**Who it is for**
- Museums, banks, shopping centres and trade fairs want something that draws visitors in and answers routine questions. They buy from our dealers, who also service it.

**The product**
- A wheeled humanoid service robot. It drives up to visitors, greets and gestures with two arms, shakes hands, shows content on a touch screen, and prints receipts (80 mm roll) and photos (100 × 148 mm).

**Size and mass**
- Passes an 850 mm door and turns on the spot in a 1.2 m corridor.
- 1.4 to 1.75 m tall, and can lower itself by at least 80 mm for shorter visitors.
- 130 kg at most.

**Duty**
- Indoors, on hard dry floors, at 0.4 m/s or more. Climbs, stops and holds on 10° ramps.
- Holds 0.5 kg in each hand.
- 24 V on board, drawing up to 400 W. Works an 8-hour public day, then recharges within 14 hours from 110–230 V mains or unattended at a floor dock.

**Safety among the public**
- An outstretched arm gives way to a 65 N push at the hand.
- Where the body sinks or bows towards the base, 25 mm stays free for a finger (ISO 13854).
- A stop control takes power from every drive and leaves the screen running.
- One person can roll the robot away when it is switched off.

**Service**
- Venue staff load paper without tools. A dealer's technician changes batteries with hand tools.

**Volume, price and making**
- 100 a year. Build cost under €12,000, for a dealer price near €25,000.
- We are a small robot builder with our own electronics and a metal and plastics workshop.
- No shaping tool may cost more than €1,000, and two fitters do all assembly.

# The design

## What the brief loads

At 130 kg on a 10° ramp the weight pulls with 130 × 9.81 × sin 10° = 221 N. On two wheels of 165 mm that is 221 × 0.0825 / 2 = 9.1 N m each to hold, and about 10 to climb.

A 0.5 kg load sits some 610 mm from the shoulder, which makes 3.0 N m before the arm's own weight. 400 W at 24 V is 16.7 A, so the supply gets a 20 A breaker.

## Five choices that set the layout

| Question | Taken | Alternative, and why it loses |
|---|---|---|
| Wheels | Two driven in front, two swivel castors behind | A middle axle with castors 200 mm before and behind: at the foot of a 10° ramp the driven wheels hang 200 × tan 10° / 2 = 18 mm clear unless sprung. A single rear castor: the tipping line passes 119 mm from the centre of mass, against 161 mm with two |
| Coming down 80 mm | A 100 mm lift under the torso | Bowing only: 15° at the waist lowers the crown by less than 50 mm |
| Arm joints | Our own servo with strain wave gears | Worm gears lock, so nobody could push an arm aside. Bought robot joints, even at €900, take €11,700 for 13 |
| Covers | Vacuum-formed sheet | Injection moulding needs 49 steel moulds, each far above the €1,000 limit |
| Energy | Two lead batteries, 12 V 55 Ah, 17 kg each | Lithium saves about 22 kg but costs more, and raises the centre of mass from about 490 to 560 mm |

## A base that stops without pitching over

The hub motors give 1.6 N m/A × 7.5 A = 12 N m. Their spring-applied brakes are set to 11 N m, between two limits. Under 9.1 the robot creeps down the ramp. Over 11.2, an emergency stop facing downhill with both arms out lifts the castors, even with empty hands.

Two skids under the nose and one under each flank, 28 mm above the floor, are there to catch a tilt and still clear the ramp's foot and crest. Those of the flanks stand too far in for a steady push. Sixteen range modules look out all round.

## The gap that the lift closes

Two profile rails guide the torso and a self-locking screw carries it, so no brake is needed. I estimate 510 N on an actuator rated 1,000 N.

The opening between belly and pedestal shrinks from 120 mm to 20 mm in height. A bellows would have to fold to a sixth while twisting with the waist, so the gap stays open and its rims are shaped. In front they keep 20 mm of height and about 17 mm of depth, 26 mm apart. Behind, the height alone is 25 mm.

Three more measures protect a hand:
- The actuator's nut only pushes, so the torso can be raised off a hand.
- The actuator stands on a load cell. When 50 N of the weight goes missing, lift and waist stop and the lift rises.
- The controller withholds 4.5 mm of stroke for each degree of bow.

Because the nut cannot pull, someone lifting the robot by its torso could draw the carriage off its rails. A lug on each carriage half therefore runs in a slot of the column, which ends 3 mm past the stroke.

## Seven axes for a greeting

Waving and reaching out for a handshake need two shoulder axes and an elbow. Opening both arms in welcome with turned palms also needs upper arm twist, forearm twist and a wrist. The grip is the seventh.

Thirteen servos share one motor, bearing pair and board, 1,300 sets a year. Only the reducer, the housing, the hubs at its input and output and some fasteners change. The shafts are hollow, with an 8 mm way for cables.

| Axis | Needs | Has |
|---|---|---|
| Shoulder, two axes | 3.0 N m for the load; 25 remain, or 8 kg of arm at 300 mm | 0.25 N m × 160 × 0.7 = 28 N m |
| Elbow, upper arm twist | 1.6 N m for the load; 3.8 remain for forearm and hand | 5.4 N m |
| Forearm twist | Less than the elbow | 5.4 N m |
| Neck, two axes | 2.5 N m for a 2.5 kg head at 100 mm | 5.4 N m |
| Waist yaw | Inertia, plus a few N m in a bow | 28 N m |
| Waist pitch | 27 N m for 35 kg at 300 mm and 15°, plus the arms | 1,000 N on a 90 mm lever, rated 82 N m |
| Wrist | 0.42 N m for the load, about 0.64 with the hand | 1 N m, half of stall |
| Grip | 4.9 N / (2 × 0.3) = 8.2 N, at a friction of 0.3 | 1 N m / 77 mm = 13 N at the fingertips |

When an arm is pushed, its board halves the current limit. A shoulder then yields at 1.1 A × 0.125 N m/A × 160 / 0.7 = 31 N m, or 52 N at the hand. Without power a relay on each board damps the motor, so a raised arm sinks slowly.

The elbow link takes a sideways knock as a single flat plate, 4.76 mm thick, with 41 mm of width left beside its notch. At the hand, 100 N gives 100 × 299 / (41 × 4.76² / 6) = 193 MPa. It is S355, since S235 would leave little margin.

## Materials and processes at 100 a year

| Pieces | Material | Process, and what it asks |
|---|---|---|
| Floor plate, torso floor, carriage, waist cradle, shoulder beam, most arm frames | Steel S235, 3.04–6.35 mm | Laser and brake; reliefs at the bends |
| Lift link, elbow link | Steel S355, 4.76 mm | Laser; the lift link is also bent |
| Column, deck, chassis walls, torso walls, hand frames | Aluminium 5052, 1.9–6.35 mm | Laser and brake; clinch nuts where the sheet is too thin for a thread |
| Servo housings, hubs, covers | Aluminium 6061 | Turned; each bearing seat cut in one chucking with the stator's seat or the cover's pilot |
| Rotor shafts, waist trunnions | Steel C45 | Turned |
| Body and limb covers | ABS, 3 and 2.5 mm | Formed over resin-board tools; each must leave its tool in one pull, hence the many seams of about 2 mm |
| Visor, light panels | PETG, acrylic | Formed likewise |
| Fingers, thumbs | ABS | Printed; no tool |

Motors, reducers, actuators, rails, castors, computer, screen, printers and cameras are bought.

## Power, stop and cables

The stop button has two contacts, each dropping one of two relays in series that feed the drives. It also cuts the current to the wheel brakes' coils, so that their springs apply them. The computer's branch lies before the relays and stays live. A third position of the main switch opens only the brakes, for rolling the robot away.

One trunk rises from the base with a loop for the lift and reaches the chest; the docking camera's USB cable climbs the other side. From the chest a four-wire bus runs from servo to servo through the hollow shafts.

## Building and servicing

1. Chassis, wheels, batteries and castors.
2. Column with rails and carriage, then waist and torso frame.
3. Electronics, then the neck, built on the bench.
4. Covers of waist and pedestal, then skirts and hood, then the torso's; after them the head.
5. Arms, built and covered on the bench and hung on their shoulders; the shoulders' covers come last.

With the front skirt and one clamp off, each battery slides out forwards while the robot stands on its wheels. The printers ride on a tray that pulls out 300 mm backwards with its cover.

## Check against the brief

| Target | Verdict |
|---|---|
| 850 mm door | Met: about 742 mm, arms hanging |
| Turn in 1.2 m | Met: sweeps about 1.07 m |
| 1.4–1.75 m tall, 80 mm down | Met: about 1,590 mm with the head level, 100 mm down |
| 130 kg | To be weighed; estimate 125 kg |
| 0.4 m/s | Met: 350°/s gives 0.50 m/s |
| 10° ramp | Torque and holding met; grip (friction of up to 0.5 needed) and stopping to be tested |
| 0.5 kg in each hand | To be tested: wrist and grip may overheat in a long hold, and the elbow's margin depends on what forearm and hand weigh |
| Arm yields at 65 N | Missed for an upward push, which also lifts the arm: that and its load make roughly 14 N m at the shoulder by estimate, where only 65 × 0.61 − 31.4 = 8 are free. The arm has to be weighed, and the board's current limit lowered to suit. For a sideways push 52 N is calculated, to be tested |
| 25 mm for a finger | Missed in one place: right down, the guard round the waist leaves under 20 mm to the pedestal's wall, some 100 mm below its rim. The pedestal's covers must bulge outward there, and take the docking camera with them, until 25 mm stays free all round, which changes their forming tools. The rims themselves keep 25 mm with the torso upright; in a bow that depends on the controller |
| 400 W | To be tested with driving and printing together |
| 8 hours | To be tested: 1,320 Wh at 80% allows 132 W on average |
| Recharge in 14 hours, mains or dock | To be tested: 44 Ah / 5 A = 8.8 h, plus the slow final phase. The dock itself isn't in the model yet |
| Stop, rolling away | Met by the circuit, as long as the batteries have charge left to open the brakes |
| Paper without tools | To be tested: drawn out, the front ends of receipt printer and photo paper cassette stay about 80 mm inside the back, and the cassette leaves its printer 64 mm farther inwards. If a hand can't do that, the slides need more travel |
| Batteries with hand tools | Met: hex keys free them, and the pair, 276 mm wide, passes the 280 mm between the axle blocks |
| €12,000 | Not costed; own servos, formed covers and lead batteries serve it |
| €1,000 a shaping tool | Not shown: the largest tools, those of skirts and torso, must be priced |
| Two fitters | Not shown: the heaviest lifts must be weighed and tried |

Weak spots, of which the controller covers the first and the others stay open:
- A downhill emergency stop with both arms level leaves almost no margin: 267 N × 0.513 m = 137 N m against 1,208 N × 0.116 m = 140. With 0.5 kg in each hand, 9.8 N × 0.48 m = 4.7 N m ahead of the axle, the castors lift. The nose skids are the backstop. On the level the brakes pull just as hard, so the controller drives only with both arms hanging and raises them only at a standstill, which puts the loads 0.61 − 0.48 = 0.13 m behind the axle.
- A steady sideways push of about 150 N at the shoulder lifts a wheel. The flank skids must move outward until they stop that tilt, and the floor plate and the side skirts, which leave too little room, grow with them. How far has to be worked out, then tested with a push and at the foot of a ramp taken aslant.
- If the controller's bow limit failed, a full bow at the bottom would leave about 2 mm, with only the load cell and the push-only nut to protect a hand. An interlock that works without the controller must keep a low lift apart from a bow, and from a lean backwards, which closes the gap behind. At which heights and angles it trips, and how the torso gets free again, has to be worked out.
- The shoulder swing has no hard stop, and only the controller keeps a turned, nodding head off the shoulders. The shoulder link needs a stop against the beam, and the neck one that acts before the chin meets a shoulder; their places have to be worked out.

No robot may be sold until the flank skids farther out, the interlock, the wider pedestal and the stops of shoulders and neck are built in, and until they, the controller's rule for the arms and the shoulders' lower current limit are tested. The model below still lacks the first four.

design.py (build123d, millimetres) builds the pieces and their assembly, and ends with product, the parts list, where each made piece names the folder of its shop programs. Its other words: bodies: what moves as one, the first standing still; joins: how the copies of a body hold; joints: a tree, each at 0 in the pose drawn; loops: pins that close a linkage; couples: gears, screws, belts and cables; rolls: how it runs on the floor; order: each copy with the way it comes from, and how far; show: about six seconds of the product at work; along: threaded on before the wire is fixed; yearly: how many are made in a year; spec: the ratings, loads, sizes and flows of such a product; drives: what moves each axis; tools: tool points with their payload; harnesses: wires and cables with their ends, holds and runs, cut to length. Part 1 of 5:

FILE: design.py
"""Service robot: wheeled base, lift, two-axis waist and neck, two seven-axis arms."""

import math
from bisect import bisect
from collections import defaultdict
from contextlib import contextmanager
from dataclasses import dataclass, replace
from functools import cache
from itertools import accumulate

from build123d import *


# ------------------------------------------------------------------ axes; the robot faces -y, its left side is +x, the lift is raised
WHEEL_D, WHEEL_X, WHEEL_Y = 165, 200, -176
ROLLER_D, ROLLER_X, ROLLER_Y, ROLLER_H, ROLLER_TRAIL = 127, 99, 207, 156, 32
LIFT_STROKE = 100
# Rims that the lift brings together. With it right down, at any waist yaw, they keep the 25 that a finger needs (ISO 13854).
BELLY_EDGE, PEDESTAL_LIP = 805, 685  # in front
BACK_EDGE, PEDESTAL_CREST = 825, 700  # behind
BOW_STROKE = 4.5  # of the lift's stroke, which the controller withholds for each degree of waist pitch to keep that gap
SPINE_Y = -45  # waist and shoulder axes lie in this plane
PITCH_Z, YAW_Z = 775, 830
ARM_X, SHOULDER_Z = 305, 1135
UPPER_ARM, FOREARM, PALM = 275, 255, 90
NECK_Y, PAN_Z, TILT_Z = -62, 1290, 1378
HEAD_TURN, HEAD_RAISE, WRIST_BEND, FINGER_CURL = 45, 10, 24, 4

# ------------------------------------------------------------------ stock
LIGHT, SHEET, HEAVY, PLATE = 1.9, 3.04, 4.76, 6.35  # sheet metal gauges
BODY_WALL, LIMB_WALL = 3, 2.5  # formed ABS
SEAM, BOND, OVERSIZE = 2, 0.2, 0.2  # gap between covers, glue line, and by how much a formed wall may come out thicker
BODY_GRIP, LIMB_GRIP = BODY_WALL + OVERSIZE, LIMB_WALL + OVERSIZE
CROWN_GRIP = BODY_GRIP + 0.1  # a wall stays thickest on the crown of its tool

# ------------------------------------------------------------------ faces of the frame that covers stand off from
FLOOR_Z, DECK_Z = 45, 275
COLUMN_X, COLUMN_Y, POST_Y = 85, 48, -173
BEAM_Z, BACK_PLATE_Y = 1190, 13
LIFT_MOUNT_Y, CAP_TAB_X = 26, 48
UPPER_LEG_X, ELBOW_MOUNT_X, UPPER_POST, ELBOW_POST = 42.3, 4, 8, 13
FOREARM_LEG_X, FOREARM_SHANK_X = 40, 22
HAND_PLATE_X, HEAD_LEG_X = 20, 30.8
BOARD = 1.6

# ------------------------------------------------------------------ planes that outlines are drawn on
FRONT, SIDE, TOP = Plane.XZ, Plane.YZ, Plane.XY
BACK = Plane((0, 0, 0), (-1, 0, 0), (0, 1, 0))
INNER = Plane((0, 0, 0), (0, -1, 0), (-1, 0, 0))
BELOW = Plane((0, 0, 0), (-1, 0, 0), (0, 0, -1))


# ================================================================== outlines: corners (u, v) or (u, v, radius)
def even(half):
    """A whole outline from its half at u >= 0."""
    return [*half, *((-p[0], *p[1:]) for p in reversed(half) if p[0])]


def flipped(outline):
    return [(-p[0], *p[1:]) for p in outline]


def box(u0, u1, v0, v1, radius=0):
    return [(u0, v0, radius), (u1, v0, radius), (u1, v1, radius), (u0, v1, radius)]


def disc(u, v, radius):
    return box(u - radius, u + radius, v - radius, v + radius, radius)


def corners(outline):
    """Each corner as (point, way in, way out, turn, radius); a radius too large for its sides shrinks to fit."""
    points = [complex(*p[:2]) for p in outline]
    sides = [b - a for a, b in zip(points, points[1:] + points[:1])]
    turns = [math.atan2((q := b / a).imag, q.real) for a, b in zip(sides[-1:] + sides, sides)]
    radii = [p[2] if len(p) > 2 else 0 for p in outline]
    reach = [r * math.tan(abs(t) / 2) for r, t in zip(radii, turns)]
    room = [min(1, abs(s) / (a + b or 1e-9)) for s, a, b in zip(sides, reach, reach[1:] + reach[:1])]
    return [(p, sides[i - 1] / abs(sides[i - 1]), sides[i] / abs(sides[i]), turns[i], radii[i] * min(room[i - 1], room[i])) for i, p in enumerate(points)]


def grown(outline, by):
    found = corners(outline)
    hand = math.copysign(1, sum(c[3] for c in found))
    moved = [(p - 1j * hand * by * (a + b) / (1 + math.cos(t)), r and max(r + by * hand * math.copysign(1, t), 0)) for p, a, b, t, r in found]
    return [(p.real, p.imag, r) for p, r in moved]


def figure(outline):
    """The face inside an outline of lines and tangent arcs."""
    found = corners(outline)
    centres = [p + (b - a) / abs(b - a) * r / math.cos(t / 2) if r else p for p, a, b, t, r in found]
    if max(abs(c - centres[0]) for c in centres) < 1e-6:
        return Face(Wire.make_circle(found[0][4], Plane((centres[0].real, centres[0].imag, 0))))
    stops = []
    for (p, a, b, t, r), c in zip(found, centres):
        reach = r * math.tan(abs(t) / 2)
        stops.append([(q.real, q.imag) for q in (p - a * reach, c + (p - c) / abs(p - c) * r if r else p, p + b * reach)])
    edges = []
    for this, following in zip(stops, stops[1:] + stops[:1]):
        if math.dist(this[0], this[2]) > 1e-6:
            edges.append(Edge.make_three_point_arc(*this))
        if math.dist(this[2], following[0]) > 1e-6:
            edges.append(Edge.make_line(this[2], following[0]))
    face = Face(Wire(edges))
    return face if face.normal_at().Z > 0 else -face


def prism(plane, outline, depth, mode=Mode.ADD):
    extrude(plane * figure(outline), depth, dir=plane.z_dir, mode=mode)


def both_sides(x, outline):
    """The same cut from the left and from the right, outboard of x."""
    return [(SIDE.offset(x), outline), (INNER.offset(x), flipped(outline))]


# ================================================================== sculpted skins and the covers formed on them
class Skin:
    """A smooth body through rows (z, half width or (x0, x1), y0, y1, fullness or (front, back), y of the widest line)."""

    def __init__(self, rows, axes="xyz", draft=0):
        pair = lambda v, sign: v if isinstance(v, tuple) else (sign * v, v)
        self.rows = [(z, *pair(x, -1), y0, y1, *pair(n, 1), mid) for z, x, y0, y1, n, mid in rows]
        self.order, self.draft = [axes.index(k) for k in "xyz"], math.tan(math.radians(draft))
        steps = [math.hypot(b[0] - a[0], max(abs(v - u) for u, v in zip(a[1:5], b[1:5]))) for a, b in zip(self.rows, self.rows[1:])]
        rates = [[(v - u) / h for u, v in zip(a, b)] for a, b, h in zip(self.rows, self.rows[1:], steps)]
        last = [0, *rates[-1][1:]] if rows[-1][1] == 0 else rates[-1]
        self.slopes = [rates[0], *([2 * p * q / (p + q) if p * q > 0 else 0 for p, q in zip(a, b)] for a, b in zip(rates, rates[1:])), last]
        self.run = [0, *accumulate(steps)]

    @cache
    def row(self, s):
        k = min(max(bisect(self.run, s) - 1, 0), len(self.rows) - 2)
        h = self.run[k + 1] - self.run[k]
        t = (s - self.run[k]) / h
        weights = ((1 + 2 * t) * (1 - t) ** 2, t * t * (3 - 2 * t), t * (1 - t) ** 2 * h, t * t * (t - 1) * h)
        return [sum(w * v for w, v in zip(weights, column)) for column in zip(*self.rows[k : k + 2], *self.slopes[k : k + 2])]

    @cache
    def run_at(self, z):
        low, high = 0, self.run[-1]
        while high - low > 1e-4:
            middle = (low + high) / 2
            low, high = (middle, high) if self.row(middle)[0] < z else (low, middle)
        return low

    def point(self, angle, s):
        """The angle runs from the front (-y) toward +x."""
        z, x0, x1, y0, y1, front, back, mid = self.row(s)
        u, v = math.sin(angle), -math.cos(angle)
        n, depth = (front, mid - y0) if v < 0 else (back, y1 - mid)
        r = (abs(u) ** n + abs(v) ** n) ** (-1 / n)
        p = ((x1 - x0 + (x1 + x0) * math.tanh(3 * r * u)) * r * u / 2, mid + (depth - self.draft * abs(r * u) * (x1 - x0) / 2) * r * v, z)
        return tuple(p[k] for k in self.order)


class Relief:
    """A boss or recess over a core (point, line or polygon) widened by a radius; without a height it is a flat in the plane."""

    def __init__(self, plane, core, radius, blend, height=None, reach=math.inf):
        self.origin, *self.axes = (tuple(v) for v in (plane.origin, plane.x_dir, plane.y_dir, plane.z_dir))
        self.core, self.radius, self.blend, self.height, self.reach = [complex(*p[:2]) for p in core], radius, blend, height, reach

    def move(self, p):
        x, y, z = (a - b for a, b in zip(p, self.origin))
        u, v, w = (x * a + y * b + z * c for a, b, c in self.axes)
        q, away, inside = complex(u, v), math.inf, False
        for a, b in zip(self.core, self.core[1:] + self.core[:1]):
            t = min(max(((q - a) / (b - a)).real, 0), 1) if a != b else 0
            away = min(away, abs(q - a - t * (b - a)))
            inside ^= (a.imag > v) != (b.imag > v) and u < a.real + (v - a.imag) * (b - a).real / (b - a).imag
        t = 0 if inside else max(away - self.radius, 0) / self.blend
        if t >= 1 or w < -self.reach:
            return p
        rise = (-w if self.height is None else self.height) * (1 + math.cos(math.pi * t)) / 2
        return tuple(a + rise * n for a, n in zip(p, self.axes[2]))


def normal(left, right, low, high):
    (a, b, c), (d, e, f) = ([q - p for p, q in zip(*ends)] for ends in ((left, right), (low, high)))
    n = (b * f - c * e, c * d - a * f, a * e - b * d)
    size = math.hypot(*n)
    return tuple(v / size for v in n)


@dataclass(eq=False)
class Cover:
    """A vacuum-formed sheet: a patch of a skin with its reliefs, trimmed to an outline along the pull and by further cuts."""

    skin: Skin
    around: tuple  # degrees; None for a cap over the skin's closed end
    along: tuple
    pull: Plane  # lies in the rim
    outline: list
    cuts: tuple = ()
    reliefs: tuple = ()
    wall: float = BODY_WALL
    lift: float = 0  # stands proud of the skin by so much
    pitch: float = 6  # between sections

    def point(self, u, v):
        start = self.skin.run_at(self.along[0])
        if self.around:
            angle = math.radians(self.around[0] + u * (self.around[1] - self.around[0]))
            s = start + v * (self.skin.run_at(self.along[1]) - start)
        else:
            u, v = 2 * u - 1, 2 * v - 1
            x, y = u * math.sqrt(1 - 0.42 * v * v), v * math.sqrt(1 - 0.42 * u * u)
            angle, s = math.atan2(x, -y), self.skin.run[-1] - math.hypot(x, y) * (self.skin.run[-1] - start)
        p = self.skin.point(angle, s)
        for relief in self.reliefs:
            p = relief.move(p)
        return p

    @cache
    def nets(self):
        """Section points of the outer and of the inner face."""
        length = lambda line: sum(math.dist(line(k / 12), line((k + 1) / 12)) for k in range(12))
        across = max(round(length(lambda u: self.point(u, 0.5)) / self.pitch), 12)
        up = 6 * max(round(length(lambda v: self.point(0.5, v)) / self.pitch / 6), 2) + 1  # such a count lofts as a cubic
        net = [[self.point(i / across, j / up) for i in range(across + 1)] for j in range(up + 1)]
        normals = [[normal(row[max(i - 1, 0)], row[min(i + 1, across)], net[max(j - 1, 0)][i], net[min(j + 1, up)][i]) for i in range(across + 1)] for j, row in enumerate(net)]
        return [[[tuple(a + off * b for a, b in zip(p, n)) for p, n in zip(*rows)] for rows in zip(net, normals)] for off in (self.lift, self.lift - self.wall)]

    def blank(self):
        """The formed sheet before trimming."""
        outer, inner = (lofted(net) for net in self.nets())
        rim = [Face.make_surface_from_curves(a, b) for a, b in zip(outer.edges(), inner.edges())]
        return Solid(Shell([outer, inner, *rim]))

    def seat(self, plane, a, b):
        """The tangent plane of the outer face at (a, b) of a view."""
        origin, axes = tuple(plane.origin), [tuple(v) for v in (plane.x_dir, plane.y_dir, plane.z_dir)]
        seen = lambda u, v: (lambda p: [sum((c - o) * k for c, o, k in zip(p, origin, axis)) for axis in axes])(self.point(u, v))
        miss = lambda uv: (lambda p: math.hypot(p[0] - a, p[1] - b) - 0.2 * p[2])(seen(*uv))
        u, v = min(((i / 12, j / 12) for i in range(1, 12) for j in range(1, 12)), key=miss)
        h = 1e-4
        for _ in range(24):
            p, pu, pv = seen(u, v), seen(u + h, v), seen(u, v + h)
            (e, f), (g, k) = [((q[0] - p[0]) / h, (q[1] - p[1]) / h) for q in (pu, pv)]
            du, dv = ((a - p[0]) * k - (b - p[1]) * g) / (e * k - f * g), ((b - p[1]) * e - (a - p[0]) * f) / (e * k - f * g)
            u, v = u + min(max(du, -0.03), 0.03), v + min(max(dv, -0.03), 0.03)
        n = normal(self.point(u - h, v), self.point(u + h, v), self.point(u, v - h), self.point(u, v + h))
        return Plane(self.point(u, v), (-n[1], n[0], 0) if abs(n[2]) < 0.999 else None, n).offset(self.lift)


def lofted(net):
    return Shell.make_loft([Wire([Edge.make_spline(row, parameters=list(range(len(row))))]) for row in net]).face()


def trimmed(cover):
    with BuildPart() as part:
        prism(cover.pull, cover.outline, 600)
        for plane, outline in cover.cuts:
            prism(plane, outline, 600, Mode.SUBTRACT)
        add(cover.blank(), mode=Mode.INTERSECT)
    return max(part.solids(), key=lambda s: len(s.faces()))


# ================================================================== skin of the base
BASE = Skin([
    (20, 272, -311, 311, 2.15, 0),
    (42, 301, -341, 341, 2.15, 0),
    (75, 315, -356, 356, 2.15, 0),
    (97, 311, -351, 351, 2.15, 0),
    (115, 297, -335, 335, 2.15, 0),
    (135, 295, -333, 333, 2.15, 0),
    (155, 297, -335, 335, 2.15, 0),
    (169, 308, -350, 350, 2.15, 0),
    (192, 306, -358, 358, 2.15, 0),
    (240, 276, -329, 335, (2.15, 2.3), 10),
    (295, 231, -277, 288, (2.2, 2.6), 35),
    (325, 203, -243, 258, (2.3, 2.9), 55),
    (352, 183, -203, 244, (2.4, 3), 72),
    (400, 158, -125, 234, (2.4, 3), 95),
    (450, 136, -50, 212, (2.4, 3), 105),
    (490, 110, 12, 184, (2.4, 3), 115),
    (511, 82, 68, 165, 2.4, 125),
    (521, 0, 132, 132, 2, 132),
])
SKIRT_EDGE, BAND_Z, HOOD_SEAM_Y, HOOD_EDGE = 32, 135, -75, 368
INSERT_WINDOW = [(-306, 206, 10), (-166, 292, 300), (-46, 350, 300), (140, 446, 70), (203, 390, 90), (236, 276, 26), (50, 300, 500), (-90, 266, 400)]
SKIRT_SEAMS = -205, 200
SKIRT_SIDE_EDGE = [*((y, SKIRT_EDGE) for y in SKIRT_SEAMS), (SKIRT_SEAMS[1], 195, 60), (150, 325), (-140, 280), (SKIRT_SEAMS[0], 195, 60)]
SKIRT_SIDE_GAP = grown([*((y, 0) for y in SKIRT_SEAMS), *SKIRT_SIDE_EDGE[2:4], (-140, 280, 6), SKIRT_SIDE_EDGE[5]], SEAM)
PEDESTAL_HOLE = even([(126, -193, 100), (126, 94, 100)])
HATCH_EDGE = even([(42, 266, 12), (52, 296, 15), (72, 308, 15), (75, 344, 3)])

ARCH_Z = 58  # the lower edge rises over each drive wheel
skirt_front = Cover(BASE, (-76, 76), (24, 405), FRONT.offset(1 - HOOD_SEAM_Y), even([(110, SKIRT_EDGE, 80), (204, ARCH_Z, 80), (300, ARCH_Z), (300, 400)]))
skirt_side = Cover(BASE, (42, 138), (24, 312), SIDE.offset(150), [(SKIRT_SEAMS[0], ARCH_Z), (-140, SKIRT_EDGE, 80), *SKIRT_SIDE_EDGE[1:]], [(SIDE.offset(100), INSERT_WINDOW)])
skirt_rear = Cover(BASE, (108, 252), (24, 378), BACK.offset(150), box(-300, 300, SKIRT_EDGE, HOOD_EDGE - SEAM))
RANGERS = {  # sixteen range modules
    skirt_front: [skirt_front.seat(FRONT, x, BAND_Z) for x in (-164, -86, 0, 86, 164)],
    skirt_side: [skirt_side.seat(SIDE, y, BAND_Z) for y in (-155, -40, 108)],
    skirt_rear: [skirt_rear.seat(BACK, x, BAND_Z) for x in (-190, -105, 0, 105, 190)],
}
PILLARS = {skirt_front: [(0, -40, 160)], skirt_side: [(0, -90, -14), (1, 8, 90)], skirt_rear: [(1, -160, 8)]}  # they bridge the sensor band at a seam: which, from, to
PILLAR_SEATS = [[skirt_side.seat(SIDE, y, BAND_Z), cover.seat(INNER, -y, BAND_Z)] for y, cover in zip(SKIRT_SEAMS, (skirt_front, skirt_rear))]
SEAM_SEATS = [skirt_front.seat(plane, *spot).offset(-4) for plane, (spot,) in both_sides(0, [(SKIRT_SEAMS[0] - SEAM / 2, 82)])]  # of the straps that join front and sides
for cover, seats in RANGERS.items():
    cover.reliefs = [Relief(seat, [(side * a, -2), (side * b, -2)], 18, 20, 12, reach=90) for k, a, b in PILLARS[cover] for side, seat in zip((1, -1), PILLAR_SEATS[k])]
    cover.reliefs += [Relief(seat, [(-22, 0), (22, 0)], 15, 12) for seat in seats]
skirt_front.reliefs += [Relief(seat, [(-10, 0), (10, 0)], 11, 16, reach=30) for seat in SEAM_SEATS]
skirt_front.reliefs += [Relief(FRONT, even([(40, 268), (50, 298), (72, 310), (77, 380)]), 3, 12, -3.5)]
SCANNER_WINDOW = even([(26, 277, 5), (30, 302, 8), (48, 316, 5), (48, 333, 5)])  # under the hatch
skirt_front.cuts = [*both_sides(100, SKIRT_SIDE_GAP), *both_sides(100, INSERT_WINDOW), (TOP.offset(300), PEDESTAL_HOLE), (FRONT.offset(150), SCANNER_WINDOW)]
skirt_side.reliefs += [Relief(SIDE, [(y, 40), (y, 200)], 6, 16, -4) for y in (-208, 203)]  # flutes along the seams
skirt_side.reliefs += [Relief(SEAM_SEATS[0], [(-10, 0), (10, 0)], 11, 16, reach=30)]
SWITCH_AT, SWITCH_KNOB = (40, 84), 38  # the main switch is worked through the left skirt
skirt_left = replace(skirt_side, cuts=[*skirt_side.cuts, (SIDE.offset(100), disc(*SWITCH_AT, SWITCH_KNOB / 2 + 3))])
skirt_rear.cuts = [*both_sides(100, SKIRT_SIDE_GAP), *both_sides(60, INSERT_WINDOW)]
CHARGE_SEAT = skirt_rear.seat(BACK, 0, 250).offset(-2)
skirt_rear.reliefs += [Relief(CHARGE_SEAT, [(-20, 0), (20, 0)], 24, 14)]
skirt_rear.reliefs += [Relief(plane, core, 12, 12, -5, reach=0) for flute in ([(214, 70), (214, 90)], [(214, 180), (194, 250)]) for plane, core in both_sides(0, flute)]
hatch = Cover(BASE, (-34, 34), (244, 360), FRONT.offset(150), HATCH_EDGE, reliefs=skirt_front.reliefs[-1:], wall=LIMB_WALL, lift=LIMB_WALL + BOND)
NOSE_SCREW, HATCH_SCREWS = (62, 330), [(39, 284), (60, 315)]
INSERT_EDGE, INSERT_SCREWS = grown(INSERT_WINDOW, 8), [(-199, 222), (-104, 336)]  # it laps farther under the front skirt at these
INSERT_EDGE = [INSERT_EDGE[0], *grown(INSERT_WINDOW, 22)[1:3], *INSERT_EDGE[3:], (-172, 235, 10), (-188, 213, 6), (-212, 213, 6), (-226, 220, 10)]
skirt_insert = Cover(BASE, (20, 162), (205, 458), SIDE.offset(60), INSERT_EDGE, lift=-BODY_WALL - BOND, reliefs=[
    Relief(SIDE, [(160, 322), (138, 398)], 3, 13, -7),
    Relief(SIDE, [(-128, 283), (-160, 268)], 0, 11, -3),
])
hood = Cover(BASE, None, (322,), TOP.offset(326), box(-200, 200, HOOD_SEAM_Y + 1, 270), lift=2, pitch=8,
             cuts=[(TOP.offset(300), PEDESTAL_HOLE), *both_sides(60, INSERT_WINDOW), (BACK.offset(160), box(-220, 220, 300, HOOD_EDGE))])
STOP_SEAT = hood.seat(BACK, 0, 478)
hood.reliefs = [Relief(STOP_SEAT.offset(-hood.lift), [(0, 0)], 24, 18)]

# ================================================================== skin of the pedestal
PEDESTAL = Skin([
    (320, 117, -185, 86, 3.2, -65),
    (430, 117, -186, 86, 3.2, -65),
    (500, 120, -200, 86, 3.2, -65),
    (560, 129, -222, 88, 3.2, -65),
    (620, 140, -245, 100, 3.2, -65),
    (662, 145, -259, 119, 3.2, -65),
    (674, 144, -257, 119, 3.2, -65),
    (693, 140, -251, 101, 3.2, -65),
    (732, 128, -225, 88, 3.2, -65),
])
PEDESTAL_FACE = even([(86, 335), (66, 425, 200), (75, 480, 200), (108, 552, 300), (137, 655), (105, PEDESTAL_LIP - 6, 150), (0, PEDESTAL_LIP, 600)])
PEDESTAL_FLANK = [(-200, 335), (-55, 335), (-40, 430, 200), (10, 565, 200), (54, 620, 90), (64, 686, 6), (0, 655, 90), (-200, 655)]
CAMERA_FLAT, CAMERA_Z = 212, 598
PEDESTAL_SCREWS, PEDESTAL_REAR_SCREWS = [(-92, 505), (-98, 405)], [(-25, 550), (25, 550), (0, 450)]
pedestal_front = Cover(PEDESTAL, (-76, 76), (324, 700), FRONT.offset(130), PEDESTAL_FACE, pitch=4.5, reliefs=[
    Relief(FRONT.offset(CAMERA_FLAT), even([(20, 568), (34, 622)]), 8, 26),  # docking camera bay
    Relief(FRONT.offset(BODY_WALL - POST_Y), even([(32, 320), (40, 478)]), 8, 18),  # scanner bay
])
pedestal_side = Cover(PEDESTAL, (22, 150), (324, 700), SIDE.offset(55), PEDESTAL_FLANK, [(FRONT.offset(120), grown([(90, 320), *PEDESTAL_FACE[1:4], (146, 687), (0, 700), (0, 320)], SEAM))],
                      reliefs=[Relief(SIDE.offset(COLUMN_X + PLATE + 15 + BODY_WALL), [(-88, 525), (-114, 470), (-102, 398), (-82, 450)], 12, 20)])
pedestal_rear = Cover(PEDESTAL, (95, 265), (400, 730), BACK.offset(-36), even([(160, 434), (160, 686), (100, 686, 20), (70, PEDESTAL_CREST, 30)]),
                      both_sides(60, grown([(-200, 335), *PEDESTAL_FLANK[1:5], (70, 725), (-200, 725)], SEAM)),
                      [Relief(BACK.offset(COLUMN_Y + PLATE + 25 + BODY_WALL), [p], 11, 14) for p in PEDESTAL_REAR_SCREWS])

# ================================================================== skin of the torso
TORSO = Skin([
    (784, 146, -250, 100, (3.6, 3), SPINE_Y),
    (800, 172, -277, 117, (3.8, 3), SPINE_Y),
    (826, 188, -290, 122, (4, 3), SPINE_Y),
    (862, 198, -284, 123, (4.2, 3), SPINE_Y),
    (920, 208, -280, 126, (4.2, 3), SPINE_Y),
    (962, 214, -293, 135, (4, 3), SPINE_Y),
    (1010, 221, -298, 148, (3.7, 3), SPINE_Y),
    (1060, 226, -296, 155, (3.5, 3), SPINE_Y),
    (1105, 229, -286, 157, (3.3, 3), SPINE_Y),
    (1140, 230, -256, 154, (3.3, 3), SPINE_Y),
    (1190, 228, -200, 140, (3.5, 3), SPINE_Y),
    (1226, 225, -160, 115, (3.8, 3), SPINE_Y),
    (1248, 208, -135, 88, (3.8, 3), SPINE_Y),
    (1266, 162, -114, 55, (3.6, 3), SPINE_Y),
    (1286, 128, -98, 30, (3.4, 3), SPINE_Y),
    (1322, 98, -72, 0, 3, SPINE_Y),
])
SHOULDER_R = 84
ARM_HOLE = disc(SPINE_Y, SHOULDER_Z, SHOULDER_R + 2)
YOKE_EDGE = [(108, -146), (175, -146, 60), (240, -108), (240, 12), (170, 38, 80), (108, 38)]
YOKES_GAP = even([(173, -148, 62), (250, -104), (250, 10), (171, 40, 82)])
CHEST_EDGE = even([(156, 962, 30), (206, 1036, 30), (245, 1050), (245, 1243)])
FLANK_EDGE = [(-145, BELLY_EDGE), (52.6, BACK_EDGE), (74, 932, 8), (38, 942, 10), (38, 989, 20), (62, 1024, 8), (5, 1085), (-112, 1085), (-112, 940, 20), (-145, 908, 20)]
FLANK_GAP = grown([(-145, 770), (41.6, 770), *FLANK_EDGE[2:6], (-23.5, 1115.5), (-112, 1115), *FLANK_EDGE[8:]], SEAM)
BLADE_EDGE = even([(60, 1135, 60), (150, 1085, 120), (204, 1024, 20), (245, 1024), (245, 1280), (128, 1280), (128, 1232, 25), (60, 1203, 40)])
RECEIPT_SLOT, PHOTO_SLOT, BELLY_FLAT = (-95, 918), (71, 874), 260
DEPTH_Z, DEPTH_FLAT, DEPTH_EYES = 1088, 280, (-35, 20)
SPEAKER_X, SPEAKER_Z = 48, 1127
SOUND_SLOTS = [box(x - 31, x + 31, z - 3.5, z + 3.5, 3.4) for x in (-SPEAKER_X, SPEAKER_X) for z in (SPEAKER_Z - 10, SPEAKER_Z, SPEAKER_Z + 10)]  # under the screen's edge
SCREEN_SLOPE, SCREEN_DEEP = 35, 32
SCREEN = Plane((0, -257, 1203), (1, 0, 0), (0, -math.sin(math.radians(SCREEN_SLOPE)), math.cos(math.radians(SCREEN_SLOPE))))
BACK_FLAT = BACK.offset(BACK_PLATE_Y + SHEET + 80 + BODY_WALL)
BLADE_SCREWS, NAPE_SCREWS, YOKE_SCREWS = [(-146, 1216), (146, 1216)], [(-32, 1256), (32, 1256)], [(172, -68), (172, -22)]

belly = Cover(TORSO, (-76, 76), (786, 1062), FRONT.offset(114), box(-245, 245, BELLY_EDGE, 1052), pitch=5.5,
              cuts=[(FRONT.offset(100), grown(CHEST_EDGE, SEAM)), *both_sides(120, FLANK_GAP),
                    (FRONT.offset(200), box(RECEIPT_SLOT[0] - 45, RECEIPT_SLOT[0] + 45, RECEIPT_SLOT[1] - 4, RECEIPT_SLOT[1] + 4, 3.5)),
                    (FRONT.offset(200), box(PHOTO_SLOT[0] - 54, PHOTO_SLOT[0] + 54, PHOTO_SLOT[1] - 4, PHOTO_SLOT[1] + 4, 3.5))],
              reliefs=[Relief(FRONT.offset(BELLY_FLAT), even([(122, 866), (138, 920)]), 12, 26), Relief(FRONT, [(x, BELLY_EDGE - 2) for x in (-28, 28)], 8, 12, -6)])
chest = Cover(TORSO, (-77, 77), (950, 1252), FRONT.offset(100), CHEST_EDGE, pitch=5.5,
              cuts=[*both_sides(150, FLANK_GAP), *both_sides(150, ARM_HOLE), (TOP.offset(1150), YOKES_GAP), *((FRONT.offset(250), slot) for slot in SOUND_SLOTS)],
              reliefs=[Relief(FRONT.offset(DEPTH_FLAT), even([(92, 1066), (98, 1092)]), 14, 20),  # depth sensor bay
                       Relief(SCREEN.offset(-SCREEN_DEEP - OVERSIZE), box(-70, 70, -30, 56), 12, 30),  # plinth of the screen
                       Relief(FRONT.offset(310), [(12, 1002), (66, 1002), (66, 1036), (12, 1036)], 8, 22)])  # closed card boss
flank = Cover(TORSO, (54, 146), (786, 1098), SIDE.offset(100), FLANK_EDGE, [(SIDE.offset(150), ARM_HOLE)], [Relief(SIDE, [(-90, 838), (0, 838)], 8, 16, -5)], pitch=4.2)
back = Cover(TORSO, (100, 260), (786, 1146), BACK.offset(38), box(-245, 245, BACK_EDGE, 1138), pitch=7,
             cuts=[(BACK.offset(20), grown(BLADE_EDGE, SEAM)), *both_sides(110, FLANK_GAP)], reliefs=[Relief(BACK, [(-70, 890), (70, 890)], 22, 22, -7)])
blades = Cover(TORSO, (96, 264), (1012, 1284), BACK.offset(8), BLADE_EDGE, pitch=7,
               cuts=[*both_sides(150, FLANK_GAP), *both_sides(150, ARM_HOLE), (TOP.offset(1150), YOKES_GAP)],
               reliefs=[Relief(BACK, [(s * 118, 1150), (s * 160, 1118), (s * 165, 1180), (s * 128, 1176)], 6, 26, 10) for s in (1, -1)] + [Relief(BACK_FLAT, [p], 15, 18) for p in BLADE_SCREWS])
LEDGE = [(-240, 836), (-175, 850), (-132, 850), (-55, 884)]  # runs from the belly onto the flanks; level at the seam, so that the belly leaves its tool
CHEST_SCREW, FLANK_SCREW, BACK_SCREWS, BLADE_SCREW = (-162, 1060), (-122, 892), [(94, 895), (88, 982)], (56, 1056)
for cover, line in ((belly, [*LEDGE[:2], (0, LEDGE[1][1])]), (flank, LEDGE[1:])):
    cover.reliefs += [Relief(plane, core, 3, 14, 4, reach=0) for plane, core in both_sides(0, line)]
for cover, points in ((chest, [CHEST_SCREW]), (flank, [FLANK_SCREW]), (back, BACK_SCREWS), (blades, [BLADE_SCREW])):  # screws sit in dimples
    cover.reliefs += [Relief(cover.seat(plane, *p).offset(-3.5), [(0, 0)], 12, 13, reach=30) for plane, side in both_sides(0, points) for p in side]
spine = Cover(TORSO, (155, 205), (948, 1212), BACK.offset(80), even([(36, 960, 24), (58, 1130, 200), (56, 1199, 6)]), lift=BODY_WALL + BOND, pitch=5,
              reliefs=[Relief(BACK, [(0, 1005), (0, 1155)], 8, 22, 9)])
yoke = Cover(TORSO, (22, 168), (1176, 1320), TOP.offset(1180), YOKE_EDGE, [(SIDE.offset(150), ARM_HOLE)], [Relief(TOP.offset(BEAM_Z + HEAVY + 60 + BODY_WALL), YOKE_SCREWS, 9, 18)], pitch=5)
NAPE = Skin([(1192, 215, -40, 141, 2.6, 0), (1235, 190, -40, 119, 2.4, 0), (1280, 150, -40, 92, 2.2, 0), (1320, 125, -40, 70, 2.2, 0), (1362, 110, -40, 54, 2.2, 0)])
nape = Cover(NAPE, (118, 242), (1194, 1360), BACK.offset(30), even([(59, 1206, 38), (125, 1234, 23), (112, 1268, 20), (46, 1296, 60), (24, 1350, 14)]),
             reliefs=[Relief(BACK_FLAT, NAPE_SCREWS, 9, 20)], pitch=5)
COLLAR = Skin([(1200, 175, -178, 100, 4, NECK_Y), (1238, 155, -148, 70, 4, NECK_Y), (1285, 126, -124, 40, 4, NECK_Y), (1298, 100, -108, 14, 3.6, NECK_Y), (1301, 0, NECK_Y, NECK_Y, 2, NECK_Y)])
NECK_R, COLLAR_SCREWS = 50, [(-78, -14), (78, -14)]
collar = Cover(COLLAR, None, (1222,), TOP.offset(1226), box(-106, 106, -145, 37, 14), [(TOP.offset(1200), disc(0, NECK_Y, NECK_R + 2))], pitch=5,
               reliefs=[Relief(TOP, [(-44, -160), (44, -160), (44, -120), (-44, -120)], 6, 12, 4),
                        *(Relief(TOP, [(side * 60, -160), (side * 60, -76)], 0, 10, -2.5) for side in (1, -1)),  # creases beside the throat
                        *(Relief(TOP, [(side * 62, -118), (side * 106, -84)], 16, 30, -14) for side in (1, -1)),  # room for the chin
                        *(Relief(TOP.offset(BEAM_Z + HEAVY + 100 + BODY_WALL), [p], 9, 14) for p in COLLAR_SCREWS)])

# ================================================================== skin of the head, looking straight ahead
HEAD_CENTRE = (-88, 1455)
HEAD_PROFILE = [(112, 1452, 26), (20, 1552, 260), (-128, 1602, 62), (-208, 1480, 330), (-228, 1306, 30), (-20, 1366, 330)]
HEAD_ROWS = [(-30, 101), (0, 100), (40, 98), (70, 94), (92, 88), (105, 80), (113, 66), (117, 40), (119, 0)]  # x, per cent of the profile
HEAD_TAPER, CHIN_TAPER = 0.34, 0.2


class HeadSkin(Skin):
    """The side profile, shrinking toward the ears and narrowing to the back and the chin."""

    def __init__(self, rows):
        super().__init__([(x, 1.4 * size, 0, 0, 2, 0) for x, size in rows])
        rim = figure(HEAD_PROFILE).outer_wire()
        spots = [(p.X - HEAD_CENTRE[0], p.Y - HEAD_CENTRE[1]) for p in rim.positions([k / 720 for k in range(720)])]
        polar = sorted((math.atan2(y, -z) % math.tau, math.hypot(y, z)) for y, z in spots)
        self.polar = [(polar[-1][0] - math.tau, polar[-1][1]), *polar, (polar[0][0] + math.tau, polar[0][1])]

    def point(self, angle, s):
        x, _, size, *_ = self.row(s)
        k = bisect(self.polar, (angle % math.tau,))
        (a, p), (b, q) = self.polar[k - 1 : k + 1]
        r = (p + (q - p) * (angle % math.tau - a) / (b - a)) * size / 140
        y, z = r * math.sin(angle), -r * math.cos(angle)
        return x * (1 - HEAD_TAPER * (max(y + 40, 0) / 220) ** 2 - CHIN_TAPER * (max(-z, 0) / 140) ** 2), HEAD_CENTRE[0] + y, HEAD_CENTRE[1] + z


def head_figure(size):
    return [(HEAD_CENTRE[0] + (y - HEAD_CENTRE[0]) * size, HEAD_CENTRE[1] + (z - HEAD_CENTRE[1]) * size, r * size) for y, z, r in HEAD_PROFILE]


HEAD = HeadSkin(HEAD_ROWS)
FACE = HeadSkin([*((-x, size) for x, size in HEAD_ROWS[-2:1:-1]), *HEAD_ROWS[1:-1]])
VISOR_TILT = 26
VISOR_VIEW = Plane((0, *HEAD_CENTRE), (1, 0, 0), (0, -math.cos(math.radians(VISOR_TILT)), math.sin(math.radians(VISOR_TILT))))
VISOR_EDGE = even([(0, -168, 300), (70, -156, 26), (95, -50, 500), (94, 106, 26), (0, 127, 300)])
HELMET_EDGE = [(-240, 1300), (110, 1300), (110, 1610), (-122, 1610), (-113, 1584, 10), (-162, 1539, 200), (-203, 1450, 250), (-216, 1358, 10), (-240, 1362)]  # open behind the visor
EAR, CAMERA_BAR_AT, CAMERA_EYES = head_figure(0.72), (-133, 1553), (-30, 0, 30)
helmet = Cover(HEAD, None, (-4,), SIDE.offset(0.5), HELMET_EDGE, wall=LIMB_WALL, pitch=4.6,
               cuts=[(SIDE.offset(60), EAR), (BELOW.offset(-1420), box(-57, 57, NECK_Y - 82, NECK_Y + 66, 45))])
light_panel = Cover(HEAD, None, (101,), SIDE.offset(60), grown(EAR, 6), wall=LIMB_WALL, lift=-LIMB_WALL - BOND, pitch=4)
EAR_SEAT = light_panel.seat(SIDE, -100, 1455).offset(-2)
light_panel.reliefs = [Relief(EAR_SEAT.offset(-light_panel.lift), [(0, 0)], 22, 14)]  # for its module
touch_pad = Cover(HEAD, None, (113,), SIDE.offset(80), head_figure(0.54), wall=2, lift=2 - LIMB_WALL)
visor = Cover(FACE, (-194, -38), (-103, 103), VISOR_VIEW.offset(20), VISOR_EDGE, wall=2, lift=2 + BOND, pitch=4.5,
              cuts=[(FRONT.offset(140), disc(x, CAMERA_BAR_AT[1], 5.5)) for x in CAMERA_EYES], reliefs=[Relief(VISOR_VIEW, [(-48, 62), (48, 62)], 14, 9, -3)])  # camera window

# ================================================================== skin of the left arm, about the shoulder's centre
ARM_SEAM, ELBOW_SLOT = -73, 21
limb = lambda *sizes, **more: Cover(*sizes, **{"wall": LIMB_WALL, "pitch": 3.6, **more})
HOOP = Skin([(-82, 84, -99, 75, 3.1, -76), (-20, 84, -99, 75, 3.1, -76), (34, 83, -99, 72, 3.1, -76)], "yzx")
barrel = limb(HOOP, (102, 258), (-80, 32), TOP.offset(-40), box(-72, 22, -100, 100), pitch=6,
              cuts=[(FRONT.offset(40), BARREL_CORNER := [(-8, -60), (-8, -41), (23, -41, 28), (23, -8), (50, -8), (50, -60)]), (BACK.offset(40), flipped(BARREL_CORNER))])
BARREL_SCREW = (-52, -24)
DOME = Skin([(-72, 76, -114, 70, (5, 2.2), -15), (-10, 73, -110, 65, (5, 2.2), -15), (22, 70, -107, 61, (5, 2.2), -15), (42, 63, -103, 53, (4.5, 2.2), -15),
             (57, 46, -92, 38, (3.6, 2.1), -15), (64, 28, -72, 10, (2.6, 2), -22), (66, 0, -35, -35, 2, -35)], "yzx")
CAP_NOTCH = [(-90, -43), (25, -43, 30), (25, 100), (-90, 100)]
CAP_FLAT = CAP_TAB_X + HEAVY + LIMB_WALL
shoulder_cap = limb(DOME, None, (-50,), SIDE.offset(-42), box(-90, 90, ARM_SEAM + 1, 90), [(FRONT.offset(-2), CAP_NOTCH), (BACK.offset(-2), flipped(CAP_NOTCH))],
                    [Relief(SIDE.offset(CAP_FLAT), [(0, -2)], 32, 12)], pitch=4.5)

UPPER = Skin([
    (-334, 44, -14, 14, 2.6, 0),
    (-322, 55, -27, 27, 2.8, 0),
    (-305, 63, -43, 42, 3.2, 0),
    (-275, 66, -52, 51, 3.4, 0),
    (-240, 66, -58, 55, 3.2, 0),
    (-215, 63, -66, 60, 2.7, 0),
    (-175, 63, -71, 72, 2.6, 0),
    (-125, 61, -74, 77, 2.5, 0),
    (-98, 63, -72, 72, 2.5, 0),
    (-64, 66, -72, 71, 2.5, 0),
], draft=3)
BICEPS_EDGE = even([(30, -208, 22), (44, -160, 120), (55, -142, 30), (72, -134), (72, ARM_SEAM - 2)])
BICEPS_WINDOW = grown(even([*BICEPS_EDGE[:2], (56, -128, 40), (58, ARM_SEAM - 2, 19)]), -9)
BICEPS_SCREW, DIMPLE_Z, CROSS_TAB_Y, CROSS_POST = (-38, -108), -161, 38, 25  # tabs of the upper arm's frame reach across the front and the back
CROSS_FLAT = CROSS_TAB_Y + HEAVY + CROSS_POST + LIMB_WALL
ELBOW_EDGE = [(-90, -203), (-50, -203, 12), (-30, -226, 30), (36, -226, 30), (42, -275, 60), (34, -324, 42), (-46, -324, 48), (-58, -275), (-90, -262)]
ELBOW_GAP = grown([(-100, -203), *ELBOW_EDGE[1:3], (30, -226, 10), (100, -215), (100, -340), (-100, -340)], SEAM)
ELBOW_NOTCH = even([(44, -345), (ELBOW_SLOT, -298, 40), (ELBOW_SLOT, -232, ELBOW_SLOT - 1)])
UPPER_FLAT, ELBOW_FLAT = (UPPER_LEG_X + HEAVY + post + LIMB_WALL for post in (UPPER_POST, ELBOW_POST))
UPPER_SCREWS, ELBOW_INNER_SCREWS = [(-16, -108), (16, -108)], [(-14, -237), (14, -237)]
MUSCLE = [(52, -122), (10, -160), (-34, -180), (-16, -208), (36, -180)]
upper_outer = limb(UPPER, (1, 179), (-250, -66), SIDE.offset(2), box(-90, 90, -240, ARM_SEAM - 2), [(SIDE.offset(-5), ELBOW_GAP), (FRONT.offset(15), BICEPS_WINDOW)],
                   [Relief(SIDE, MUSCLE, 4, 12, 3), Relief(SIDE.offset(UPPER_FLAT), UPPER_SCREWS, 7, 10)])
biceps = limb(UPPER, (-88, 88), (-220, -66), FRONT.offset(9), BICEPS_EDGE, lift=LIMB_WALL + BOND,
              reliefs=[Relief(FRONT.offset(CROSS_FLAT - LIMB_WALL - BOND), [(0, DIMPLE_Z + 8), (0, DIMPLE_Z - 11)], 11, 12)])
elbow_outer = limb(UPPER, (1, 179), (-332, -194), SIDE.offset(2), ELBOW_EDGE, [(FRONT.offset(-2), ELBOW_NOTCH), (BACK.offset(-2), ELBOW_NOTCH)],
                   [Relief(SIDE.offset(ELBOW_FLAT), [(0, -UPPER_ARM)], 25, 9)])
elbow_inner = replace(elbow_outer, reliefs=[Relief(SIDE.offset(60 - ELBOW_MOUNT_X + LIMB_WALL), ELBOW_INNER_SCREWS, 6, 15)])

ELBOW_POINT = Skin([(30, (-42, 50), -52, 52, 2.8, 0), (46, (-34, 45), -47, 47, 2.8, 0), (62, (-19, 32), -35, 35, 2.5, 0), (69, (-9, 19), -20, 20, 2.2, 0), (71, 0, 0, 0, 2, 0)], "zxy")  # about the elbow's axis
ELBOW_CAP_SCREWS, SLOT_SCREWS = [(-8, 6), (8, 6)], [(-8, 34), (8, 34)]
elbow_cap = limb(ELBOW_POINT, None, (38,), BACK.offset(44), box(-60, 60, -50, 60), reliefs=[Relief(BACK.offset(CROSS_FLAT), ELBOW_CAP_SCREWS, 6, 10)], pitch=3)

LOWER = Skin([
    (-524, (-44, 43), -55, 52, 3, 0),
    (-485, (-47, 41), -52, 52, 2.8, 0),
    (-455, (-56, 41), -53, 55, 2.6, 0),
    (-410, (-65, 48), -58, 64, 2.5, 0),
    (-372, (-64, 54), -59, 70, 2.5, 0),
    (-348, (-60, 57), -54, 70, 2.5, 0),
    (-320, (-50, 50), -46, 64, 2.5, 0),
], draft=3)
FOREARM_EDGE = [(-80, -513), (90, -513), (90, -331), (-28, -331, 20), (-62, -356), (-80, -356)]
FOREARM_FLATS = {1: ((-366, FOREARM_LEG_X + SHEET, 5), (-472, FOREARM_SHANK_X + SHEET, 10)), -1: ((-366, FOREARM_LEG_X + SHEET, 10), (-443, -FOREARM_SHANK_X, 70))}  # z, face, standoff
STRAP_SEAT, STRAP_SCREWS = FRONT.offset(56).shift_origin((0, -56, -382)), [(-8, 0), (8, 0)]
STRAP_DIMPLE = Relief(STRAP_SEAT, [(-12, 0), (12, 0), (12, 8), (-12, 8)], 7, 10, reach=30)
forearm_outer = limb(LOWER, (0, 180), (-522, -322), SIDE.offset(1.5), FOREARM_EDGE,
                     reliefs=[STRAP_DIMPLE, *(Relief(SIDE.offset(x + post + LIMB_WALL), [(0, z), (0, z + 6)], 7, 14) for z, x, post in FOREARM_FLATS[1])])
forearm_inner = limb(LOWER, (180, 360), (-522, -322), INNER.offset(1.5), flipped(FOREARM_EDGE),
                     reliefs=[STRAP_DIMPLE, *(Relief(INNER.offset(x + post + LIMB_WALL), [(0, z), (0, z + 6)], 7, 16) for z, x, post in FOREARM_FLATS[-1])])
forearm_guard = limb(LOWER, (112, 248), (-522, -322), BACK.offset(20), [(-34, -511), (36, -511), (42, -420, 200), (44, -333, 8), (-40, -333, 8), (-28, -420, 200)], lift=LIMB_WALL + BOND, pitch=5)

# the hand, about the wrist's axis
HAND_BACK = Skin([(-14, 61, -108, -2, 4.5, -45), (10, 59, -102, -4, 4.5, -42), (26, 55, -88, -6, 4, -38), (39, 45, -60, -11, 3.4, -32), (44, 0, -30, -30, 2.4, -30)], "yzx")
PALM_SKIN = Skin([(-10, 59, -102, -8, 4.5, -46), (14, 57, -98, -10, 4.5, -46), (27, 50, -86, -15, 4, -46), (33, 0, -46, -46, 2.4, -46)], "yzx")
HAND_FLAT, PALM_FLAT = HAND_PLATE_X + LIGHT + 10 + LIMB_WALL, 50 - HAND_PLATE_X + LIMB_WALL
HAND_SCREWS, PALM_SCREWS, THUMB_ROOT = [(-14, -46), (14, -46)], [(-9, -33), (-9, -60)], (-25, -37)
THUMB_SHANK = (13, 22)
THUMB_HOLE = box(*(middle + way * (size / 2 + 1.5) for middle, size in zip(THUMB_ROOT, THUMB_SHANK) for way in (-1, 1)), 3.5)
WRIST_GAP = [(TOP.offset(-24), box(-20, 25, -42, 42, 5))]
hand_cover = limb(HAND_BACK, None, (-5,), SIDE.offset(0.5), box(-70, 70, -81, 10), WRIST_GAP, [Relief(SIDE.offset(HAND_FLAT), HAND_SCREWS, 8, 13)], pitch=3)

palm_cover = limb(PALM_SKIN, None, (-5,), SIDE.offset(1), box(-70, 70, -74, 10), [*WRIST_GAP, (SIDE.offset(20), THUMB_HOLE)],
                  [Relief(SIDE.offset(PALM_FLAT), [*PALM_SCREWS, THUMB_ROOT], 13, 10)], pitch=3)


# ================================================================== bent sheet
BEND_RADIUS = {LIGHT: 2, SHEET: 4, HEAVY: 6, PLATE: 10}
TAB_W, BUSH_WALL = 18, 0.8


@dataclass
class Leaf:
    """One flat of a sheet piece. The metal lies in front of the plane; the leaves bent from it are drawn up to it."""

    plane: Plane
    outline: list
    windows: tuple = ()
    leaves: tuple = ()
    arm: tuple = None  # point of the parent from which an arm reaches out to this leaf


def strip(plane, a, b, inward, near, far):
    """A rectangle beside the line a-b, as an outline on the plane."""
    return [tuple(plane.to_local_coords(p))[:2] for p in (a + inward * near, b + inward * near, b + inward * far, a + inward * far)]


def fold(leaf, t, cut_back=None):
    """Adds a leaf, its bends with their reliefs, and the leaves beyond them."""
    r, face = BEND_RADIUS.get(t, t), figure(leaf.outline)
    middle = leaf.plane.offset(t / 2)
    for child in leaf.leaves:
        other = child.plane.offset(t / 2)
        line = middle.z_dir.cross(other.z_dir).normalized()
        spots = [other.from_local_coords(p[:2]) for p in child.outline]
        height = lambda p: (p - middle.origin).dot(middle.z_dir)
        onward = line.cross(other.z_dir)
        onward *= math.copysign(1, onward.dot(middle.z_dir) * height(max(spots, key=lambda p: abs(height(p)))))
        a, b = (p - onward * (height(p) / onward.dot(middle.z_dir)) for p in sorted(spots, key=lambda p: abs(height(p)))[:2])
        inward = line.cross(middle.z_dir)
        inward *= math.copysign(1, inward.dot(middle.from_local_coords(child.arm or figure(leaf.outline).center()) - a))
        angle, along = (-inward).get_angle(onward), (b - a).normalized()
        setback = (r + t / 2) * math.tan(math.radians(angle / 2))
        if child.arm:
            elbow = middle.to_local_coords((a + b) / 2 + inward * (setback + TAB_W))
            run = Vector(child.arm) - Vector(elbow.X, elbow.Y)
            face += figure(strip(middle, a, b, inward, setback, setback + TAB_W))
            face += Pos(elbow.X, elbow.Y) * Rot(Z=math.degrees(math.atan2(run.Y, run.X))) * figure(box(-11, run.length + 11, -11, 11, 11))
        else:
            face -= figure(strip(middle, a - along * t, b + along * t, inward, -t, setback))
            for p, q in ((a - along * t, a), (b, b + along * t)):
                face -= figure(strip(middle, p, q, inward, 0, setback + t))
        root = a + inward * setback
        side = middle.z_dir * math.copysign(1, onward.dot(middle.z_dir))
        section = Face(Wire.make_polygon([p + side * s * t / 2 for p, s in ((root, -1), (root + b - a, -1), (root + b - a, 1), (root, 1))]))
        revolve(section, Axis(root + side * (r + t / 2), side.cross(inward)), angle)
        fold(child, t, strip(other, a - along, b + along, onward, -2 * t, setback))
    for outline in [*leaf.windows, *([cut_back] if cut_back else [])]:
        face -= figure(outline)
    extrude([leaf.plane * f for f in face.faces()], t, dir=leaf.plane.z_dir)


def tab(parent, t, seat, arm):
    """A tab bent from the parent's plane so that its face lies in the seat."""
    plane = Plane(seat.origin, parent.z_dir.cross(seat.z_dir), seat.z_dir).offset(-t)
    root = (parent.offset(t / 2).origin - plane.origin).dot(parent.z_dir) / plane.y_dir.dot(parent.z_dir)
    tip = -math.copysign(7, root)
    return Leaf(plane, even([(TAB_W / 2, root), (TAB_W / 2, tip, 4)]), arm=arm)


# ================================================================== the build list: every copy, its body, its holes and its step of assembly
# Every screw in metal that has no lock nut gets medium threadlocker, except on the batteries' poles.
COPIES, BODIES, HOLES, POCKETS = defaultdict(list), defaultdict(list), defaultdict(dict), defaultdict(dict)
JOINS, JOINTS, COUPLES, DRIVES, LOOPS, TOOLS, HARNESSES = [], [], [], [], [], [], []
STEPS = [[]]
PIECES, MAKERS = {}, {}
CLEARANCE = {2: 2.4, 3: 3.4, 4: 4.5, 5: 5.5, 6: 6.6, 8: 9}  # ISO 273, medium
THREAD_PITCH = {2: 0.4, 3: 0.5, 4: 0.7, 5: 0.8, 6: 1, 8: 1.25}
BUTTON_HEAD = {3: (5.7, 1.65, 2), 4: (7.6, 2.2, 2.5), 5: (9.5, 2.75, 3), 6: (10.5, 3.3, 4), 8: (14, 4.4, 5)}  # ISO 7380: diameter, height, key
CAP_HEAD = {3: (5.5, 3, 2.5), 4: (7, 4, 3), 6: (10, 6, 5)}  # ISO 4762
STANDOFF = {3: (5.5, 5), 4: (7, 6)}  # across flats, stud; tapped two diameters deep
CLINCH = {3: (4.2, 6.3, 1.5), 4: (5.4, 7.9, 2), 5: (6.4, 8.7, 2), 6: (8.7, 11, 4)}  # self-clinching nut: shank, body, height
LOCK_NUT = {5: (8, 4.7, 6.2), 8: (13, 6.8, 9.2)}  # ISO 7040: across flats, hexagon, height
THIN = {  # gauges of the sheets that take clinch nuts where a thread would be under 1 d in steel or 1.5 d in aluminium
    "Battery stop": LIGHT, "Waist guard": LIGHT, "Elbow rib": LIGHT, "Barrel bracket": LIGHT, "Hand frame": LIGHT, "Torso wall": SHEET, "Torso shelf": SHEET, "Bay tray": SHEET, "Back plate": SHEET, "Head frame": SHEET, "Pedestal post": SHEET,
    "Nose bracket": SHEET, "Tail bracket": SHEET, "Roller beam": HEAVY, "Chassis wall": HEAVY, "Cross member": HEAVY, "Deck plate": PLATE, "Column": PLATE,
}
UP, DOWN, AHEAD, BEHIND, LEFT, RIGHT = (Vector(v) for v in ((0, 0, 1), (0, 0, -1), (0, -1, 0), (0, 1, 0), (1, 0, 0), (-1, 0, 0)))
HOME, FLIP = Location(), Rot(0, 180, 0)


class Copy(str):
    """A copy's name, which also knows its piece, body and place."""

    camber, bench = 0, None

    def at(self, *point):
        return (self.place * Pos(*point)).position

    def way(self, *direction):
        return self.at(*direction) - self.place.position


def axis_of(place):
    return Plane(place).z_dir


def sided(side, place):
    """The place on the left (1), or its mirror image on the right (-1)."""
    if side > 0:
        return place
    plane, across = Plane(place), lambda v: Vector(-v.X, v.Y, v.Z)
    return Plane(across(plane.origin), -across(plane.x_dir), across(plane.z_dir)).location


def spots(plane, points):
    return [(plane.location if isinstance(plane, Plane) else plane) * Pos(*p[:2]) for p in points]


def ring(diameter, count, first=45):
    return [(diameter / 2 * math.cos(a), diameter / 2 * math.sin(a)) for a in (math.radians(first + 360 * k / count) for k in range(count))]


def grid(across, along, u=0, v=0):
    return [(u + a * across / 2, v + b * along / 2) for a in (-1, 1) for b in (-1, 1)]


def copy_of(piece, body, place):
    COPIES[piece].append(place)
    made = Copy(f"{piece}-{len(COPIES[piece])}")
    made.piece, made.body, made.place = piece, body, place
    BODIES[body].append(made)
    return made


def step(copies, way=None, travel=40):
    """One step of assembly: where the copies come from, or the moves that would take them out."""
    path = {"path": way} if isinstance(way, list) else {"from": way, "travel": travel} if way else {}
    STEPS[-1].append({"put": list(copies), **path})


def put(piece, body, place=HOME, way=None, travel=40):
    made = copy_of(piece, body, place)
    step([made], way, travel)
    made.steps, made.step = STEPS[-1], STEPS[-1][-1]
    return made


def press_in(piece, host, place, join="press"):
    """Presses a nut or bush into a piece, or bonds it on, on the bench, before that is fitted."""
    if not host.bench:
        host.bench, host.step["put"] = [{"put": [host]}], [f"@{host} prepared"]
        host.steps.insert(host.steps.index(host.step), {"group": f"{host} prepared", "steps": host.bench})
    JOINS.append((copy_of(piece, host.body, place), host, join))
    host.bench.append({"put": [JOINS[-1][0]], "from": axis_of(place), "travel": 8 if "bush" in piece else 3})


@contextmanager
def group(name, way=None, travel=60):
    STEPS.append([])
    yield
    steps = STEPS.pop()
    STEPS[-1].append({"group": name, "steps": steps})
    step(["@" + name], way, travel)


def hole(copy, place, diameter, depth, tapped=False):
    local = copy.place.inverse() * place
    HOLES[copy.piece][tuple(round(v, 1) + 0 for v in local.position)] = (local, diameter, depth, tapped)


def pocket(copy, place, *size, core=None):
    local = copy.place.inverse() * place
    POCKETS[copy.piece][tuple(round(v, 1) + 0 for v in local.position)] = (local, *size, core)


def tap(into, place, size, depth, grip=0):
    """The thread for a screw: tapped, or a clinch nut behind a thin sheet that begins at the grip."""
    gauge = THIN.get(into.piece.removesuffix(" left").removesuffix(" right"))
    if not gauge or round(gauge) >= size * (1.5 if PIECES[into.piece]["material"] == ALUMINIUM else 1):
        return hole(into, place, size, depth, True)
    name, (shank, body, high) = f"Clinch nut M{size}", CLINCH[size]
    PIECES[name], MAKERS[name] = {"bought": f"CLINCH M{size}"}, cache(lambda: revolved((size, -0.9), (shank, -0.9), (shank, 0), (body, 0), (body, high), (size, high)))
    hole(into, place * Pos(0, 0, 1 - grip), shank, gauge + 2)
    press_in(name, into, place * Pos(0, 0, -grip - gauge) * FLIP)


def bush(into, place, d, thickness):
    """Lines a cable's hole."""
    name, bore = f"Cable bush {d}", d - 2 * BUSH_WALL
    bought(name, f"ribbed push-in nylon cable bush for a {d} mm hole", "PA6", BLACK, round(0.004 * d * thickness + 0.1, 1))(
        lambda: revolved((bore, -thickness), (d, -thickness, 0.3), (d, 0), (d + 2, 0), (d + 2, BUSH_WALL), (bore, BUSH_WALL, 0.5)))
    hole(into, place * Pos(0, 0, 1), d, thickness + 2)
    press_in(name, into, place)


def lock_nut(size):
    name, (across, flats, high) = f"Lock nut M{size}", LOCK_NUT[size]

    def make_lock_nut():
        with BuildPart() as part:
            prism(TOP, hexagon(across), flats)
            turned((0, flats), (0.94 * across, flats), (0.8 * across, high), (0, high))
            prism(TOP, disc(0, 0, size / 2), high, Mode.SUBTRACT)
        return part.part

    PIECES[name], MAKERS[name] = {"bought": f"ISO7040 M{size}"}, cache(make_lock_nut)
    return name


def bolt(size, length, places, through, grip):
    """Screws right through, with lock nuts."""
    for place in places:
        for copy in through:
            hole(copy, place * Pos(0, 0, 1), CLEARANCE[size], grip + 2)
        put(fastener("ISO7380", size, length), through[0].body, place, axis_of(place), length + 2)
        put(lock_nut(size), through[0].body, place * Pos(0, 0, -grip) * FLIP, -axis_of(place), length - grip + 2)


def screw(size, length, places, through, into, standard="ISO7380", onward=(), grip=0):
    for place in places:
        for copy in through:
            hole(copy, place * Pos(0, 0, 1), CLEARANCE[size], length + 1)
        if not into.startswith("Insert"):
            tap(into, place, size, length + 5, grip)
    return [put(fastener(standard, size, length), into.body, place, [axis_of(place) * (length + 2), *onward]) for place in places]


def insert(size, length, place, into):
    """A heat-set insert in a printed piece, with room for the screw's tip behind it."""
    name = f"Insert M{size}x{length}"
    PIECES[name], MAKERS[name] = {"bought": f"INSERT M{size}x{length}"}, cache(lambda: revolved((size, 0), (size + 1, 0), (size + 1, -length), (size, -length)))
    hole(into, place * Pos(0, 0, 1), size + 1, length + 1)
    hole(into, place * Pos(0, 0, -length), CLEARANCE[size], 2.8)
    JOINS.append((put(name, into.body, place, axis_of(place), length + 2), into, "press"))
    return JOINS[-1][0]


def standoffs(size, length, places, into):
    """Standoffs screwed into a face of the frame."""
    for place in places:
        tap(into, place, size, 2 * size + 1)
    return [put(fastener("standoff", size, length), into.body, place, axis_of(place), 10) for place in places]


def screw_down(size, posts, through, thickness):
    """Screws through covers or a board into their standoffs."""
    for post in posts:
        high = int(post.piece.rpartition("x")[2])
        place, length = post.place * Pos(0, 0, high + post.camber + thickness), 2 * math.ceil((thickness + size) / 2)
        put(fastener("ISO7380", size, length), post.body, place, axis_of(place), length + 2)
        for copy in through:
            hole(copy, place * Pos(0, 0, 2), CLEARANCE[size], thickness + 4)


def glue(name, on, place, way):
    copy = put(name, on.body, place, way, 25)
    JOINS.append((copy, on, "glue"))
    return copy


def lap_screw(place, cover, over, under, camber=0.2):
    """An M3 screw at a seat of a cover that lies on another, into a nut bonded behind that one."""
    lower = (COVERS | HANDED_COVERS)[under.piece.removesuffix(" left").removesuffix(" right")]
    grip = cover.lift - lower.lift + lower.wall + camber
    press_in("Bond nut", under, place * Pos(0, 0, -grip) * FLIP, "glue")
    put(fastener("ISO7380", 3, 10), over.body, place * Pos(0, 0, OVERSIZE), axis_of(place), 12)
    for copy in (over, under):
        hole(copy, place * Pos(0, 0, 2), CLEARANCE[3], grip + 4)


def fit(name, place, way, posts, size=4, wall=BODY_GRIP, travel=120):
    """Puts a cover on its standoffs and screws it down."""
    copy = put(name, posts[0].body, place, way, travel)
    screw_down(size, posts, [copy], wall)
    return copy


def hinge(name, on, moves, at, axis, travel=None, **more):
    JOINTS.append({"name": name, "type": "hinge", "on": on, "moves": moves, "at": at, "axis": axis, **({"range": travel} if travel else {}), **more})


def drive(joint, fixed, moving, rated, peak, speed, brake=False):
    DRIVES.append({"joint": joint, "by": [fixed, moving], "rated": rated, "peak": peak, "speed": speed, "brake": brake})
